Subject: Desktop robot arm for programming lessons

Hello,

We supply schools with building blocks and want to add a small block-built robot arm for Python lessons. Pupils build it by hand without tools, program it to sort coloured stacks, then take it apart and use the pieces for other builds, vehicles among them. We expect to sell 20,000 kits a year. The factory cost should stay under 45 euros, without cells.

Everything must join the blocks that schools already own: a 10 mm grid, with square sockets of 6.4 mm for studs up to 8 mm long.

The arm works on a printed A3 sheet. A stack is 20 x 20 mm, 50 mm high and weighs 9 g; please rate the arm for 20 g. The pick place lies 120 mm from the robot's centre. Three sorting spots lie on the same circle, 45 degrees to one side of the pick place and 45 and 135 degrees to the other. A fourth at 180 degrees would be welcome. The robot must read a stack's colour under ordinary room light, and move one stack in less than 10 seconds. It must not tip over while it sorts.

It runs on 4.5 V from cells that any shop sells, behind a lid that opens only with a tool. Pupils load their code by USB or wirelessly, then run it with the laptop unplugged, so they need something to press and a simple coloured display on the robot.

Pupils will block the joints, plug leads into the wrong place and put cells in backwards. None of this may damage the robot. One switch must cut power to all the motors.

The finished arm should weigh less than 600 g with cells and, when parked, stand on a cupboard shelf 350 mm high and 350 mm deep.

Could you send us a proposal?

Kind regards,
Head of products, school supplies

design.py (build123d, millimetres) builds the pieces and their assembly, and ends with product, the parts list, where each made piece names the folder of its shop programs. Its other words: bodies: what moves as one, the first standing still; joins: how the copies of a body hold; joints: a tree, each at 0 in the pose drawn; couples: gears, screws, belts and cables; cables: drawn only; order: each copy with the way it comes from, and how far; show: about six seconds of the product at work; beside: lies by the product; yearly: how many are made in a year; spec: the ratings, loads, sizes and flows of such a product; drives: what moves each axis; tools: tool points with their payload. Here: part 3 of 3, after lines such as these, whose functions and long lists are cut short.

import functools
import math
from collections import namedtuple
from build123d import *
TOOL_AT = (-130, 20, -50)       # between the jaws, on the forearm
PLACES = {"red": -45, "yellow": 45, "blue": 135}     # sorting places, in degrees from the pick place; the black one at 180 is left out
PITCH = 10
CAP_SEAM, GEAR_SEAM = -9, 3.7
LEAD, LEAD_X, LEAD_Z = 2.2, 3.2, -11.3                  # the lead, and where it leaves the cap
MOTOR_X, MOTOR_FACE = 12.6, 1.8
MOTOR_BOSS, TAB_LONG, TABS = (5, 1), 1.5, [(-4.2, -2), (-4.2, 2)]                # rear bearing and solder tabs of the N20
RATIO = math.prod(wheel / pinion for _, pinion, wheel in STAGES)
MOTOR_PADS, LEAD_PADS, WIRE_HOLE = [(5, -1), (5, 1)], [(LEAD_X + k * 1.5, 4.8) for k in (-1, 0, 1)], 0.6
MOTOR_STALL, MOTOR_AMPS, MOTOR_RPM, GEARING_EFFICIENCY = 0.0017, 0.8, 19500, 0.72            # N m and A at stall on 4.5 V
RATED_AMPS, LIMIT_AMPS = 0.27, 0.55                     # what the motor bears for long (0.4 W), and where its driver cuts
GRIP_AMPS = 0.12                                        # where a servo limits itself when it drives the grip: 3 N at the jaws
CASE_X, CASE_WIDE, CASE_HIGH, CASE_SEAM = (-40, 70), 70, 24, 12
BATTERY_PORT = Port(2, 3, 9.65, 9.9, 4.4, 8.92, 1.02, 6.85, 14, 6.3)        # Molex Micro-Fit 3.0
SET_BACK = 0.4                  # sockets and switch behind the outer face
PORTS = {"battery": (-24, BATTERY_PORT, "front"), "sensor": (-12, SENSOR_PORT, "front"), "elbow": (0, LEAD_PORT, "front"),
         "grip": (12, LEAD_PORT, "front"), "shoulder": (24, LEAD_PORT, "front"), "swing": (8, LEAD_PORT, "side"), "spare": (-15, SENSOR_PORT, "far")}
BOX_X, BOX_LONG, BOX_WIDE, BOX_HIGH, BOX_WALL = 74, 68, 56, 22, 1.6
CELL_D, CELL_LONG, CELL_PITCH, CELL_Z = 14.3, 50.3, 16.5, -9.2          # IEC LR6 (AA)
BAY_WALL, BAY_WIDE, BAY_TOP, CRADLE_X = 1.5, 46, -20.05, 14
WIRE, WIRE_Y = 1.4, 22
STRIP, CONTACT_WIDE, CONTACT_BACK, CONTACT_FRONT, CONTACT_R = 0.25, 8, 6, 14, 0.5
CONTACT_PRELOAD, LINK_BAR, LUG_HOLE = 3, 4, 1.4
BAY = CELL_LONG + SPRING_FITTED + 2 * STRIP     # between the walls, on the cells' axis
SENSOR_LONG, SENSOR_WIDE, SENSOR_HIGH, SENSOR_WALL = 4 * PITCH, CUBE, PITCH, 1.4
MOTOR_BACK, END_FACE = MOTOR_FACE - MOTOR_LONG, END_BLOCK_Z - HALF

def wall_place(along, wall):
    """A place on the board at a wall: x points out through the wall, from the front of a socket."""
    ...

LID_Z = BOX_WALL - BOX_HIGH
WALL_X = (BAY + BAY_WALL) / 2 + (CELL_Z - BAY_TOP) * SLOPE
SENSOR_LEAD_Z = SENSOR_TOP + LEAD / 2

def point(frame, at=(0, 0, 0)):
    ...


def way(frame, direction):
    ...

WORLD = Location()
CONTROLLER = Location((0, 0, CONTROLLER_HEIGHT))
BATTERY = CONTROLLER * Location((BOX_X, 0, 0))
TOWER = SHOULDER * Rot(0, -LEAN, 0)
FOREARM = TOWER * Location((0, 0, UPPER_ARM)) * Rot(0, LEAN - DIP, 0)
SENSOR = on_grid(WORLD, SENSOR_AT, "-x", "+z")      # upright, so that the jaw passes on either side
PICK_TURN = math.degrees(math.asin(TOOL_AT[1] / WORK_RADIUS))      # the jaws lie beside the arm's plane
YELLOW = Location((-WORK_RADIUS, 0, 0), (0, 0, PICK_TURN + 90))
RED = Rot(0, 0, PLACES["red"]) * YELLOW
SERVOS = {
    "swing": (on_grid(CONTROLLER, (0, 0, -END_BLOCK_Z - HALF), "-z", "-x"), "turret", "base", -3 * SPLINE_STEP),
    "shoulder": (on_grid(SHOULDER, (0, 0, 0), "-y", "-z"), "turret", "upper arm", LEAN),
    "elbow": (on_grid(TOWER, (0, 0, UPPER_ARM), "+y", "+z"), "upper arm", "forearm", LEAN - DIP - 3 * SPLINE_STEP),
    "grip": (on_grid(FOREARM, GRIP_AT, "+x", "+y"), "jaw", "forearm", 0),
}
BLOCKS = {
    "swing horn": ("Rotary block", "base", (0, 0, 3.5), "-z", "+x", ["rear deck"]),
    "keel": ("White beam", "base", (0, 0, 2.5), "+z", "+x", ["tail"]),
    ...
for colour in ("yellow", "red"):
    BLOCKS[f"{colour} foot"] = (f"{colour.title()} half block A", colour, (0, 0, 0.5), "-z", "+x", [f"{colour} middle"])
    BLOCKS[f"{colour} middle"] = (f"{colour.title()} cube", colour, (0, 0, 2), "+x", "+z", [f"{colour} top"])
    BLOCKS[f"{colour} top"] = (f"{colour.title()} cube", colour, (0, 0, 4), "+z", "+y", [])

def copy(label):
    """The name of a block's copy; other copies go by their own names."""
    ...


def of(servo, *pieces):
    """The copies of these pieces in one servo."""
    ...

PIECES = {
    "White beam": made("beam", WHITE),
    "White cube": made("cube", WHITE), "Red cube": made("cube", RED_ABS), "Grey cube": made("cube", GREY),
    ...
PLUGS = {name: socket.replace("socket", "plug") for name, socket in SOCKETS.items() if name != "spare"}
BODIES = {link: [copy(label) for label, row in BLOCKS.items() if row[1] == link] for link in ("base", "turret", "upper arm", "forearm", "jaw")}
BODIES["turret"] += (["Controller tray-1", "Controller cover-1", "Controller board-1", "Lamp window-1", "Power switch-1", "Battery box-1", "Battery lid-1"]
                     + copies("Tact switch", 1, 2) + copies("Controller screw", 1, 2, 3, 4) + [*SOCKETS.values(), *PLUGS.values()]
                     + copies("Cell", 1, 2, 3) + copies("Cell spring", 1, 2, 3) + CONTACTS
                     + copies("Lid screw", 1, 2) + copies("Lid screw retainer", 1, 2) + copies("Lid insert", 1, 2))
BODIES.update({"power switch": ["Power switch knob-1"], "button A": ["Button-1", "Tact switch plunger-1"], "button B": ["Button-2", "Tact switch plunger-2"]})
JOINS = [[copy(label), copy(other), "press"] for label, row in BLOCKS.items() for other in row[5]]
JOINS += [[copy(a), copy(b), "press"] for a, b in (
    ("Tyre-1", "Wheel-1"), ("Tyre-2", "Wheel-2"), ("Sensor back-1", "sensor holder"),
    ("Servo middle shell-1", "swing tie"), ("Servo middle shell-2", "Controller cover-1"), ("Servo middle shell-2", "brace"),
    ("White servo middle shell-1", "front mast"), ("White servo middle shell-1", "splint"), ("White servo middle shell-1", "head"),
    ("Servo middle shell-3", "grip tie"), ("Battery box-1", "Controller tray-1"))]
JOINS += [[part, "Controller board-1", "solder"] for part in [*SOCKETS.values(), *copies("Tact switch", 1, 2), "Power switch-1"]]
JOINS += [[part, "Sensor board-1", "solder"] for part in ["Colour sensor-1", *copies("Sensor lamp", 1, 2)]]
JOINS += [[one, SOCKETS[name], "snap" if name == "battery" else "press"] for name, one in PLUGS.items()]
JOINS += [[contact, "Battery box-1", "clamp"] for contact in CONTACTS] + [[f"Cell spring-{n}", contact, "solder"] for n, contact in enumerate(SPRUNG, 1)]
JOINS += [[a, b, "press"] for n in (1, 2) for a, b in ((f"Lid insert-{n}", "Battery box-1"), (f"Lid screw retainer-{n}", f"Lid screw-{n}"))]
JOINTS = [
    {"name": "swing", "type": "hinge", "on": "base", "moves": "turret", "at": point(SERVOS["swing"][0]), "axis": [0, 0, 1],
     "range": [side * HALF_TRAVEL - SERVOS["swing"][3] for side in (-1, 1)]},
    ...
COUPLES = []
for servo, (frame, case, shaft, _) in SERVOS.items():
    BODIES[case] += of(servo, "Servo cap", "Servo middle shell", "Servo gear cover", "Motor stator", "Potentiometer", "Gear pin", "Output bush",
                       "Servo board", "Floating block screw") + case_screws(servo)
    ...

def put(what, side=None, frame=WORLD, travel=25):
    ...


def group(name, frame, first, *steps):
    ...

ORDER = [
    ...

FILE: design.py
    group("rear foot", WORLD, "Wheel-2", ("Tyre-2", "+z")),
    group("tail", WORLD, "tail", ("tail end", "+x"), ("tail cube", "+x")),
    group("swing tie", WORLD, "swing tie", ("front bearer", "+z")),
    group("deck", WORLD, "@swing servo", ("rear deck", "+x"), ("front deck", "-x"), ("nose", "-x"), ("nose end", "-x"), ("sensor holder", "-x"),
          ("@sensor", "-x"), ("hood foot", "+y"), ("hood", "+z"), ("hood end", "-x"), ("@swing tie", "-x"), ("rear bearer", "+x")),
    group("shoulder", WORLD, "@shoulder servo", ("brace", "+x")),
    group("near leg", TOWER, "near knee", ("near shin", "-z"), ("near foot", "-z")),
    group("far leg", TOWER, "far knee", ("far shin", "-z"), ("far foot", "-z")),
    group("near hip", TOWER, "near hip", ("mast mark", "+z")),
    group("upper arm", TOWER, "front mast", ("rear mast", "+x"), ("@elbow servo", "+z"), ("splint", "-x"), ("@near hip", "-y"), ("far hip", "+y"),
          ("@near leg", "-y"), ("@far leg", "+y"), ("head", "+z"), ("crest", "+x")),
    group("finger", FOREARM, "finger", ("finger tip", "-z")),
    group("near boom", FOREARM, "near boom", ("filler", "+y")),
    group("far boom", FOREARM, "far boom", ("hanger", "-z"), ("palm tie", "-x"), ("holder stop", "+y")),
    group("forearm", FOREARM, "cross piece", ("wrist", "-z"), ("palm", "-z"), ("heel", "+x"), ("knuckle", "-x"), ("@finger", "-x"),
          ("black mark", "+x"), ("red mark", "+x"), ("near spacer", "-y"), ("far spacer", "+y"), ("@near boom", "-y"), ("@far boom", "+y")),
    group("jaw cap", FOREARM, "jaw cap", ("grip tie", "+x")),
    group("gripper", FOREARM, "@grip servo", ("horn tie", "-z"), ("grip holder", "+x"), ("jaw beam", "-x"), ("@jaw cap", "+z"), ("upper claw", "-x"),
          ("lower claw", "-x"), ("claw tip", "+z"), ("pad", "-y")),
    *(group(f"{colour} stack", frame, f"{colour} foot", (f"{colour} middle", "+z"), (f"{colour} top", "+z")) for colour, frame in (("yellow", YELLOW), ("red", RED))),
    put("keel"), put("front post", "-x"), put("rear post", "+x"), put("@front foot", "-z"), put("@rear foot", "-z"),
    put("@tail", "+z"), put("@deck", "+z", travel=50), put("@controller", "+z", travel=50), put("@shoulder", "+z"),
    put("@upper arm", "+z", TOWER, 50), put("crank", "-z", FOREARM, 12), put("@forearm", "-x", FOREARM, 40), put("@gripper", "+y", FOREARM, 40),
    put([one for name, one in PLUGS.items() if name != "swing"], "-x", travel=14), put(PLUGS["swing"], "-y", travel=12),
    put("@yellow stack", "+z", travel=55), put("@red stack", "+z", travel=55),
]


def via(body, frame, at, direction):
    return [body, point(frame, at), way(frame, direction)]


def into_port(name):
    along, kind, wall = PORTS[name]
    frame, back = CONTROLLER * wall_place(along, wall), kind.plug_long - kind.plug_in
    return [via("turret", frame, (x, 0, kind.high / 2), "-x") for x in (back + 3, back)]


def servo_lead(servo, *loop):
    frame, case = SERVOS[servo][:2]
    return {"d": LEAD, "cores": 3, "finish": "black rubber",
            "through": [*(via(case, frame, (LEAD_X, y, LEAD_Z), "-y") for y in (-4.5, -PITCH - 1)), *loop, *into_port(servo)]}


def motor_wires(servo):
    frame, case = SERVOS[servo][:2]
    return [{"d": 0.6, "finish": colour, "through": [via(case, frame, (x, -y, CAP_SEAM - 0.1), "-z"), via(case, frame, (x, tab_y, MOTOR_BACK + 1), "-z"),
                                                     via(case, frame, (MOTOR_X + tab_x - 0.75, tab_y, MOTOR_BACK - TAB_LONG / 2), "+x")]}
            for colour, (x, y), (tab_x, tab_y) in zip(("red rubber", "black rubber"), MOTOR_PADS, TABS[::-1])]


def battery_wire(colour, side, *inside):
    """From a contact through its notch, under the controller and up to the plug's pin on that side."""
    out, y = LID_Z + 1.9, PORTS["battery"][0] + side * BATTERY_PORT.pitch / 2
    plug_x, plug_z = CASE_X[0] + SET_BACK + BATTERY_PORT.plug_in - BATTERY_PORT.plug_long, CASE_SEAM + BATTERY_PORT.high / 2
    return {"d": WIRE, "finish": colour, "through": [
        *(via("turret", BATTERY, at, direction) for at, direction in inside),
        *(via("turret", BATTERY, (x - BOX_LONG / 2, side * WIRE_Y, out), "-x") for x in (BOX_WALL, -1)),
        *([via("turret", CONTROLLER, (30, 0, -20), "-y")] if side > 0 else []),
        via("turret", CONTROLLER, (5, y - 5, -24), "-x"), via("turret", CONTROLLER, (-32, y - 8, -18), (-1, 0, 0.6)),
        via("turret", CONTROLLER, (-57, y - 3, 5), "+z"), via("turret", CONTROLLER, (plug_x, y, plug_z), "+x")]}


LUG_X, LUG_Z = WALL_X + BAY_WALL / 2 + STRIP, BAY_TOP + CONTACT_BACK - LINK_BAR / 2
# Rails
#   4.5 V from three AA cells (0.7 ohm with springs and leads), through the battery leads, a resettable fuse, the power switch, which cuts all drives,
#     and a transistor that blocks reversed cells: three servos (0.55 A each at their limit) and the grip's (0.12 A), 25 lamps (0.9 A all white), the converter (0.5 A);
#     3.2 A with all at once, of which the sagging cells give 3 A for moments; about 1 A at work. The fuse holds 2 A, the rating of the servos' plugs,
#     and trips from 3.5 A, as on a shorted lead. The shoulder lifts the level arm down to 3.1 V on this rail, which cells of 1.25 V still give.
#   3.3 V, 0.4 A from a regulator, for which a step-up converter holds 3.8 V with the cells down to 2 V (or from USB 5 V):
#     wireless module, buzzer, colour sensor (30 mA). The lamps hang on the cells' rail, and dim when it dips.
# Each servo: a three-core lead (ground, 4.5 V, 50 Hz pulse) from its own port to its board. There a small controller reads the potentiometer,
#   which is soldered to the board, and a bridge driver feeds the motor through two wires. The driver is off while its inputs float, keeps its own
#   dead time, and cuts at 0.55 A and when hot; the controller falls back to the rated current when the shaft stalls, and stops when a thermistor at the motor reads 60 C.
#   The grip port alone sends its pulses at 100 Hz; a servo that reads them limits itself to 0.12 A.
# Colour sensor: a four-core lead (ground, 3.3 V, I2C); it reads with its lamps on and off, which takes the room's light out.
# Buttons, reset key, lamps and a spare analogue port (ground, 3.3 V, signal; its fourth pin is free) are on the controller's board.
# USB: a TVS array at the socket clamps both data lines to ground.
# The leads hang free outside the blocks; their loops hold the slack for the joints' whole ranges.
CABLES = [
    servo_lead("swing", via("turret", WORLD, (-10, -32, 66), (-0.4, -1, -0.1)), via("turret", WORLD, (-8, -58, 66), (1, -0.5, 0)),
               via("turret", WORLD, (4, -60, 88), (0.1, 0.3, 1))),
    servo_lead("shoulder", via("turret", WORLD, (-47, 14, 128), (-1, 0.5, -0.6)), via("turret", WORLD, (-56, 22, 115), (0, 0.3, -1))),
    servo_lead("elbow", via("upper arm", TOWER, (-18, -12, 131), (-1, 0, -0.6)), via("upper arm", TOWER, (-26, -12, 116), (-0.1, 0, -1)),
               via("upper arm", WORLD, (-70, -8, 196), (0.1, 0.1, -1)),
               via("turret", WORLD, (-62, -5, 150), (0.25, 0, -1)), via("turret", WORLD, (-53, -6, 93), "-z"),
               via("turret", WORLD, (-64, -4, 82), (-1, 0.2, 0)), via("turret", WORLD, (-75, -2, 93), (0, 0.1, 1)),
               via("turret", WORLD, (-64, 0, 104.4), "+x")),
    servo_lead("grip", via("jaw", FOREARM, (-94, 56, -58), "+x"), via("forearm", FOREARM, (-62, 46, -52), (1, -0.5, 0.3)),
               via("forearm", FOREARM, (-46, 24, -36), (0.6, -0.8, 0.6)), via("forearm", FOREARM, (-31, 15, -22), (1, 0, 0)),
               via("upper arm", TOWER, (-14, 15, 96), (-0.1, 0, -1)), via("upper arm", TOWER, (-26, 15, 77), (-0.5, 0, -1)),
               via("upper arm", WORLD, (-58, 15, 166), (-0.3, 0, -1)),
               via("upper arm", WORLD, (-78, 15, 152), "-x"), via("upper arm", WORLD, (-95, 15, 154), "-x"),
               via("upper arm", WORLD, (-106, 15, 143), "-z"), via("upper arm", WORLD, (-95, 15, 132), "+x"),
               via("turret", WORLD, (-72, 14, 122), (1, 0, -1)), via("turret", WORLD, (-58, 12, 107), (1, 0, -0.6))),
    {"d": LEAD, "cores": 4, "finish": "black rubber", "through": [
        *(via("base", SENSOR, (x, 0, SENSOR_LEAD_Z), "-x") for x in (-14, -SENSOR_LONG / 2 - 1)),
        via("base", WORLD, (-85, -2.3, 13.6), (0, -1, -1)), via("base", WORLD, (-85, -8, 11.3), "-y"),
        via("base", WORLD, (-86, -35, 40), (-0.1, -0.1, 1)), via("base", WORLD, (-89, -29, 92), (0.1, 0.2, 1)),
        via("turret", WORLD, (-75, -24, 110), (1, 0.1, 0)), via("turret", WORLD, (-62, -21, 97), (0, 0.1, -1)),
        via("turret", WORLD, (-75, -19, 82), (-1, 0.1, 0)), via("turret", WORLD, (-88, -16, 93), (0, 0.1, 1)),
        via("turret", WORLD, (-75, -13, 104.4), "+x"), *into_port("sensor")]},
    *(wire for servo in SERVOS for wire in motor_wires(servo)),
    battery_wire("red rubber", -1, ((-LUG_X - WIRE / 2, -CELL_PITCH, LUG_Z), (0, -1, -0.5))),
    battery_wire("black rubber", 1, *(((LUG_X + WIRE / 2, y, LUG_Z), "+y") for y in (CELL_PITCH, WIRE_Y)),
                 *(((end * BAY / 2, BOX_WIDE / 2 - 3.3, LUG_Z), "-x") for end in (1, -1))),
]

PICK = {"shoulder": 59, "elbow": 7}         # the jaws stand round a workpiece
CARRY = -10                                 # with the shoulder drawn in, the arm stands safely on its narrow feet
OPEN, ASIDE = 15, 1.5                       # the jaw opens, and the swing takes the fixed finger 3 off the workpiece


def torque(amps):
    return math.floor(100 * MOTOR_STALL * amps / MOTOR_AMPS * RATIO * GEARING_EFFICIENCY) / 100


def over(place, aside=0):
    return round(PICK_TURN + PLACES.get(place, 0) + aside, 1)


product = {
    "name": "Block-built teaching robot arm",
    "yearly": 20000,
    "pieces": PIECES,
    "bodies": BODIES,
    "joins": JOINS,
    "joints": JOINTS,
    "couples": COUPLES,
    # Rated: a third of the motor's stall, through its gears; peak: at the driver's limit; the grip has its own. At the places the shoulder gives 0.21
    # with a workpiece and 0.22 with the rated payload; the level arm asks 0.38, for moments only.
    "drives": [{"joint": servo, "by": of(servo, "Motor stator", "Motor rotor"),                 "rated": torque(GRIP_AMPS if servo == "grip" else RATED_AMPS), "peak": torque(GRIP_AMPS if servo == "grip" else LIMIT_AMPS),
                "speed": round(6 * MOTOR_RPM / RATIO)} for servo in SERVOS],
    "tools": [{"on": copy("finger"), "at": point(FOREARM, TOOL_AT), "payload_kg": 0.02}],
    "cables": CABLES,
    "order": ORDER,
    "beside": [copy(label) for label, row in BLOCKS.items() if row[1] in ("yellow", "red")],
    "show": [{"move": {joint: to}, "seconds": seconds} for joint, to, seconds in (
        ("grip", OPEN, 0.2), ("swing", over("pick", ASIDE), 0.2), ("elbow", PICK["elbow"], 0.1), ("shoulder", PICK["shoulder"], 0.6),      # reach down
        ("swing", over("pick"), 0.1), ("grip", 0, 0.2), ("shoulder", CARRY, 0.7),                                                          # take and lift
        ("swing", over("yellow"), 0.4), ("shoulder", PICK["shoulder"], 0.7), ("grip", OPEN, 0.2), ("swing", over("yellow", ASIDE), 0.1),   # set down
        ("shoulder", 3 * CARRY, 0.8), ("swing", over("blue"), 0.7), ("elbow", 30, 0.3), ("grip", 3 * OPEN, 0.2),                           # look at the blue place
        ("grip", 0, 0.3), ("elbow", 0, 0.3), ("swing", 0, 1.0), ("shoulder", 0, 0.3))],
    "spec": {"grams": 500, "volts": 4.5},
}
